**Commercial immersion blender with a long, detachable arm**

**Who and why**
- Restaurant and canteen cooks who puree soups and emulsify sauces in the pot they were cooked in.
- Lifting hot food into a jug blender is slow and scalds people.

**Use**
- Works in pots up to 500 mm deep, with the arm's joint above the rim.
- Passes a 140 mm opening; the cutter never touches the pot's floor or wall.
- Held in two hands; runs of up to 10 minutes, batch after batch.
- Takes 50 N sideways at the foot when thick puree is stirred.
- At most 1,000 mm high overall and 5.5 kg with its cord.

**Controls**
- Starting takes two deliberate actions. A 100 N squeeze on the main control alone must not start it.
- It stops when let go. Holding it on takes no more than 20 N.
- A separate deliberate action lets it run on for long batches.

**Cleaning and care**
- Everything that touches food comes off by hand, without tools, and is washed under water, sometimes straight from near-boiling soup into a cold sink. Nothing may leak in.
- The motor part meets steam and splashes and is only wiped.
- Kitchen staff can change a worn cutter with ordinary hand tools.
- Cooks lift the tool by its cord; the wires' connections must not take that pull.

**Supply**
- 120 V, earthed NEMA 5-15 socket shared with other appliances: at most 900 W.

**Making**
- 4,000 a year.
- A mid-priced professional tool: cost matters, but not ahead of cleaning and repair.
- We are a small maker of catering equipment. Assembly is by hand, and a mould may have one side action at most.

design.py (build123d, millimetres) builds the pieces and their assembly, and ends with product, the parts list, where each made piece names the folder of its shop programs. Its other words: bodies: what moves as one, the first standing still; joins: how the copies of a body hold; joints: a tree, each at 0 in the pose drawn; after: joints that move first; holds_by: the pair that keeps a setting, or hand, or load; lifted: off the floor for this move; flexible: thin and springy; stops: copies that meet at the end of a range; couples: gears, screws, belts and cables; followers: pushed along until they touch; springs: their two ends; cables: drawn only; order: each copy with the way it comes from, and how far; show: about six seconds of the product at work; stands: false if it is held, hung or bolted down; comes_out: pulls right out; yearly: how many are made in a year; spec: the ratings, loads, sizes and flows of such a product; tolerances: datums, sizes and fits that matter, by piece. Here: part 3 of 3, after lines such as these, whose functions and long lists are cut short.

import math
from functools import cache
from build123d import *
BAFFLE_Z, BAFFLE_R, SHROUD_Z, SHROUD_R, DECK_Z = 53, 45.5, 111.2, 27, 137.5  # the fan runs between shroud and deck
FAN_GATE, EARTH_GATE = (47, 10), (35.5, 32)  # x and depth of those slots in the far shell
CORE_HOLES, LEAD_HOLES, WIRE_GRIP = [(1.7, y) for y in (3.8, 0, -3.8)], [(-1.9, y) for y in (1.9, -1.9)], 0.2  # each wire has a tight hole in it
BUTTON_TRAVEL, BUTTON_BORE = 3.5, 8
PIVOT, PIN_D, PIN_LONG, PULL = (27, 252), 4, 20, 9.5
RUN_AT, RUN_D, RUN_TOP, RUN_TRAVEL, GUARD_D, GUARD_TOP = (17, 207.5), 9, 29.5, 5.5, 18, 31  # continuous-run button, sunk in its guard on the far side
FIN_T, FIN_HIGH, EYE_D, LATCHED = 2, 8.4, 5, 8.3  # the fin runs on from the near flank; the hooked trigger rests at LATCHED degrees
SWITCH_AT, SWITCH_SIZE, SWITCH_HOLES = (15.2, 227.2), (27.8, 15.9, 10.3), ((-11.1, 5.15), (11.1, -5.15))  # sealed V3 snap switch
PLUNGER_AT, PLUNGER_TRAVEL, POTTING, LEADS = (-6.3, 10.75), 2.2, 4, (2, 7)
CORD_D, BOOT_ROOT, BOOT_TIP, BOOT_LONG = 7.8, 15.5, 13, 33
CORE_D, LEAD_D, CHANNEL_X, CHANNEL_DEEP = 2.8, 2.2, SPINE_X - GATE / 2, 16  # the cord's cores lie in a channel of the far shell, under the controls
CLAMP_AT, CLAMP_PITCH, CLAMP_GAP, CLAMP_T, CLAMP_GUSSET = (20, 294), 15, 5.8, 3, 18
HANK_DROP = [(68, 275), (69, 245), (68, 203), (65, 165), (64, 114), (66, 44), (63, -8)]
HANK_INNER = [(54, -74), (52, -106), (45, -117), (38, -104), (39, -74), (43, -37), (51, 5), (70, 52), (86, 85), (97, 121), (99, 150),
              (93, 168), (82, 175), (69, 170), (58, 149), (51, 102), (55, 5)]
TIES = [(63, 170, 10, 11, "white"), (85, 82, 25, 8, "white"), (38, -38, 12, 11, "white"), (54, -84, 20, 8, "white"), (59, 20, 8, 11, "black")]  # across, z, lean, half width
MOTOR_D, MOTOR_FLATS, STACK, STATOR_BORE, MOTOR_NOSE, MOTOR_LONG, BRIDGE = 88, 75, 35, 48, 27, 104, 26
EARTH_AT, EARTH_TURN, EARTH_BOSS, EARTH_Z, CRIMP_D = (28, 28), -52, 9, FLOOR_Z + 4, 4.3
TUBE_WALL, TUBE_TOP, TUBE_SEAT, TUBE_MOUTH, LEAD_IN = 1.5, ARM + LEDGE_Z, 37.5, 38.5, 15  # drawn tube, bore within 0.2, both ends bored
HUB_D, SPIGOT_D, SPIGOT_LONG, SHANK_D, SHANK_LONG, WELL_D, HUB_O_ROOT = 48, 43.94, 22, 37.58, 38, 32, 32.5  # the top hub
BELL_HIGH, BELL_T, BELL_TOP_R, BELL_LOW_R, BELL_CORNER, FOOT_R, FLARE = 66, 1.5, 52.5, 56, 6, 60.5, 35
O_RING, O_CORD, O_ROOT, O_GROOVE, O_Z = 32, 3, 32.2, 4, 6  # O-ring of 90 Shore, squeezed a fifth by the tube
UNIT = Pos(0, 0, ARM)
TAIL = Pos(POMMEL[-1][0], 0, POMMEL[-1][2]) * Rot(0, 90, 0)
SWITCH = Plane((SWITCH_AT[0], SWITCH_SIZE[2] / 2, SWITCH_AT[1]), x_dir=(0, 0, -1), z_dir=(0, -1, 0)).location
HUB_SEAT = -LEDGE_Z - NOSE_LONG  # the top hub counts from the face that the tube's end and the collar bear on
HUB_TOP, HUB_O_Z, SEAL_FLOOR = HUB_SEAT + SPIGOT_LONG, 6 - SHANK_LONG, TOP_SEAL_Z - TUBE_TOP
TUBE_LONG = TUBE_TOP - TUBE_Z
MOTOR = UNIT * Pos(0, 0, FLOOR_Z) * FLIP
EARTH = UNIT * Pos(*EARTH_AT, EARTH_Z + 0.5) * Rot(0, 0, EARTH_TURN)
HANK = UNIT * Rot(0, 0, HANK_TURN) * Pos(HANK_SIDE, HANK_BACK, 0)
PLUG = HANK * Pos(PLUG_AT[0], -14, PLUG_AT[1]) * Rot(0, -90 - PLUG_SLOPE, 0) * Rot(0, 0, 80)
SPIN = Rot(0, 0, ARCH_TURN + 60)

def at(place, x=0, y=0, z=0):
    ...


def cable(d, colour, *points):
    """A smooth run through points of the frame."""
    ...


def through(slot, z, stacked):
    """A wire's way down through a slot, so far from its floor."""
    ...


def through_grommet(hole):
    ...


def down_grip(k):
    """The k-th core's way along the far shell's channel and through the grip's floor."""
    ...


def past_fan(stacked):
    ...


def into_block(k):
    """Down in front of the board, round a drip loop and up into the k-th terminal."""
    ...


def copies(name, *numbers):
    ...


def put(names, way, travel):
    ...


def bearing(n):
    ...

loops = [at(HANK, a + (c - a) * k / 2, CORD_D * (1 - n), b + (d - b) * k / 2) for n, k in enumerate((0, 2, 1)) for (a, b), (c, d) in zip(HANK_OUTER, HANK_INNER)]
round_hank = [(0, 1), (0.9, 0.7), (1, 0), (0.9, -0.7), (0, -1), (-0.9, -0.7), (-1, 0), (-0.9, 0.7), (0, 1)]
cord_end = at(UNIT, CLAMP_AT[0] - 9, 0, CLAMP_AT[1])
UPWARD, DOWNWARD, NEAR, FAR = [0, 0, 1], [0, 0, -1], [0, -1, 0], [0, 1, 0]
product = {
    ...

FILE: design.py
    "cables": [
        cable(CORD_D, "black", cord_end, at(UNIT, CLAMP_AT[0] + 5, 0, CLAMP_AT[1]), at(UNIT * TAIL, z=-8), at(UNIT * TAIL, z=BOOT_LONG - 5), at(UNIT * TAIL, z=BOOT_LONG),
              *[at(HANK, u, -4, z) for u, z in HANK_DROP], *loops, *[at(HANK, u - 3, -2 * CORD_D, z) for u, z in HANK_INNER[:8]], at(PLUG, z=48), at(PLUG, z=40)),
        # the cord's three cores go on from behind its clamp as cables of their own
        cable(CORE_D, "black", cord_end, *down_grip(1), at(UNIT, -1, -3, 184), *into_block(4)),  # live
        cable(CORE_D, "white", cord_end, *down_grip(0), at(UNIT, -3, 2, 190), at(UNIT, 12, -3, 178), *into_block(5)),  # neutral
        cable(CORE_D, "green", cord_end, *down_grip(2), at(UNIT, -2, -8, 188), at(UNIT, 24, -5, 178), *past_fan(CORE_D / 2), at(UNIT, 42, 21, 92), at(UNIT, EARTH_GATE[0], EARTH_GATE[1] - 1.6, 72),
              *through(EARTH_GATE, BAFFLE_Z, 1.6), at(UNIT, EARTH_GATE[0], EARTH_GATE[1] - 1.6, 32), at(UNIT, 39.5, 20, 23), at(EARTH, 21, 0, 6), at(EARTH, 16, 0, CRIMP_D / 2)),  # earth
        *[cable(LEAD_D, "black", at(UNIT * SWITCH, x, -SWITCH_SIZE[1] / 2 - POTTING, SWITCH_SIZE[2] / 2), at(UNIT, -10, LEAD_HOLES[k][1] - 1, SWITCH_AT[1] - x - 2),
                *through_grommet(LEAD_HOLES[k]), at(UNIT, -9 - 4 * k, -2 - 2 * k, 180), *into_block(3 - k)) for k, x in enumerate(LEADS)],  # switch leads
        *[cable(LEAD_D, "brown", *into_block(k)[::-1], at(UNIT, -14 + 4 * k, -8, 171 - 3 * k), at(UNIT, 22, -7 - 3 * k, 171 - 3 * k), *past_fan(CORE_D + LEAD_D * (k + 0.5)), at(UNIT, 43, 15 + 3 * k, 96),
                at(MOTOR, 27 - 4 * k, -20 - 5 * k, -MOTOR_NOSE - STACK - 17)) for k in (0, 1)],  # motor leads
        *[cable(1.8, colour, *[at(HANK * Pos(u, -CORD_D / 2, z) * Rot(0, lean, 0), half * a, 2.2 * CORD_D * b) for a, b in round_hank]) for u, z, lean, half, colour in TIES],
    ],
    "order": [
        {"put": ["Tube-1"]}, put("Foot hub-1", DOWNWARD, 25), put("Bell-1", DOWNWARD, 20),
        {"group": "spindle", "steps": [
            {"put": ["Drive shaft-1"]}, put("Shaft circlip-2", DOWNWARD, 40), put("Shaft circlip-3", DOWNWARD, 270),
            {"group": "middle bearing", "steps": [{"put": ["Bearing carrier-1"]}, put(bearing(2), UPWARD, 15), put("Bore circlip-2", UPWARD, 10), put("O-ring-1", DOWNWARD, 10)]},
            put("@middle bearing", UPWARD, 280), put("Shaft circlip-4", UPWARD, 270), put("Shaft circlip-5", UPWARD, 40)]},
        put("@spindle", UPWARD, 540), put(bearing(1), DOWNWARD, 90), put("Bore circlip-1", DOWNWARD, 80), put("Shaft circlip-1", DOWNWARD, 80), put("Shaft seal-1", DOWNWARD, 70),
        {"group": "collar", "steps": [{"put": ["Collar-1"]}, put("Collar cap-1", UPWARD, 10), put("Collar O-ring-1", UPWARD, 45)]}, put("@collar", UPWARD, 30),
        {"group": "hub", "steps": [{"put": ["Top hub-1"]}, put("Key pin-1", [1, 0, 0], 12), put("O-ring-2", DOWNWARD, 12)]}, put("@hub", UPWARD, 80),
        put(bearing(3), UPWARD, 60), put("Shaft circlip-6", UPWARD, 50), put("Shaft seal-2", UPWARD, 45),
        put("Driven coupling-1", UPWARD, 35), put("Coupling screw, thread lock-1", UPWARD, 30),
        {"group": "cutter", "steps": [{"put": ["Blade hub-1"]}, put("Blade-1", DOWNWARD, 10)]}, put("@cutter", DOWNWARD, 60),
        {"group": "motor unit", "steps": [
            {"put": ["Far shell-1"]}, put("Run spring-1", FAR, 25), put("Run button-1", FAR, 35), put("E-clip-1", NEAR, 10),
            put("Filter board-1", NEAR, 30), put(copies("Board screw", 1, 2), NEAR, 30),
            put(["Switch-1", "Switch plunger-1"], NEAR, 20), put(copies("Small screw", 1, 2), NEAR, 20), put("Trigger pin-1", NEAR, 20),
            {"group": "button", "steps": [{"put": ["Lock button-1"]}, put("Lock spring-1", [1, 0, 0], 15)]}, put("@button", NEAR, 20),
            {"group": "trigger", "steps": [{"put": ["Trigger-1"]}, put("Trigger spring-1", UPWARD, 10)]}, put("@trigger", NEAR, 25),
            put(["Cord boot-1", "Wire grommet-1"], NEAR, 20), put("Cord clamp-1", NEAR, 15), put(copies("Small screw", 3, 4), NEAR, 20),
            {"group": "drive", "steps": [
                {"put": ["Motor flange-1"]}, put("Toothed washer-1", UPWARD, 65), put("Earth terminal-1", UPWARD, 65), put("Earth screw-1", UPWARD, 70),
                {"group": "motor", "steps": [{"put": ["Motor frame-1", "Motor stator-1", "Motor coils-1", "Motor rotor-1"]}, put("Driving coupling-1", DOWNWARD, 25),
                                             put("Set screw, thread lock-1", at(SPIN * Rot(0, 0, -45), 1), 15)]},
                put("@motor", UPWARD, 110), put(copies("Motor screw, thread lock", 1, 2, 3, 4), DOWNWARD, 40)]},
            put("@drive", NEAR, 70), put("Near shell-1", NEAR, 70), put(copies("Shell screw", *range(1, 9)), FAR, 70), put("Badge-1", NEAR, 10)]},
        put("@motor unit", UPWARD, 45),
        put(["Plug-1", "Plug pins-1"], [1, 0, 0], 40),  # moulded on the cord, which goes in with its boot
    ],
    "show": [
        {"move": {"unlock": BUTTON_TRAVEL}, "seconds": 0.4}, {"move": {"pull": PULL}, "seconds": 0.4}, {"move": {"motor": -1080}, "seconds": 1.2, "steady": True},
        {"move": {"run on": RUN_TRAVEL, "motor": -1440}, "seconds": 0.4, "steady": True}, {"move": {"pull": LATCHED, "motor": -3240}, "seconds": 2, "steady": True},
        {"move": {"pull": PULL, "motor": -3420}, "seconds": 0.2, "steady": True}, {"move": {"run on": 0, "motor": -3600}, "seconds": 0.2, "steady": True},
        {"move": {"pull": 0}, "seconds": 0.4}, {"move": {"unlock": 0}, "seconds": 0.4},
    ],
    "tolerances": {  # the press fit that carries the arm
        "Top hub": {"datums": [[0, HUB_D / 2 - 1, HUB_SEAT], [0, SPIGOT_D / 2, HUB_SEAT + SPIGOT_LONG / 2]],
                    "features": [{"at": [SHANK_D / 2, 0, z], "size": "js8"} for z in (-SHANK_LONG / 2, HUB_O_Z - O_GROOVE / 2 - 1)]},
        "Tube": {"features": [{"at": [TUBE_SEAT / 2, 0, TUBE_LONG - SHANK_LONG / 2], "size": "JS8"}]},
    },
    "stands": False,  # held in use and hung up after it; stood on its bell, it tips at 5 degrees
    "spec": {
        "volts": 120, "watts": 750, "rpm": 10000, "size": [None, None, 911], "grams": 4500, "use": "handheld, wet", "drop_mm": 700,
        "work": [{"drive": "pull", "by": "finger", "out": "contact", "travel": 2, "newtons": 4}],
        "loads": [*[{"on": "Bell-1", "newtons": 50, "way": way, "at": [0, 0, BELL_HIGH]} for way in ([1, 0, 0], FAR)],  # stirring a thick puree
                  {"joint": "blade", "newton_metres": 0.72}, {"joint": "pull", "newtons": 100}, {"in": "Tube-1", "bar": 0.3}],
    },
}
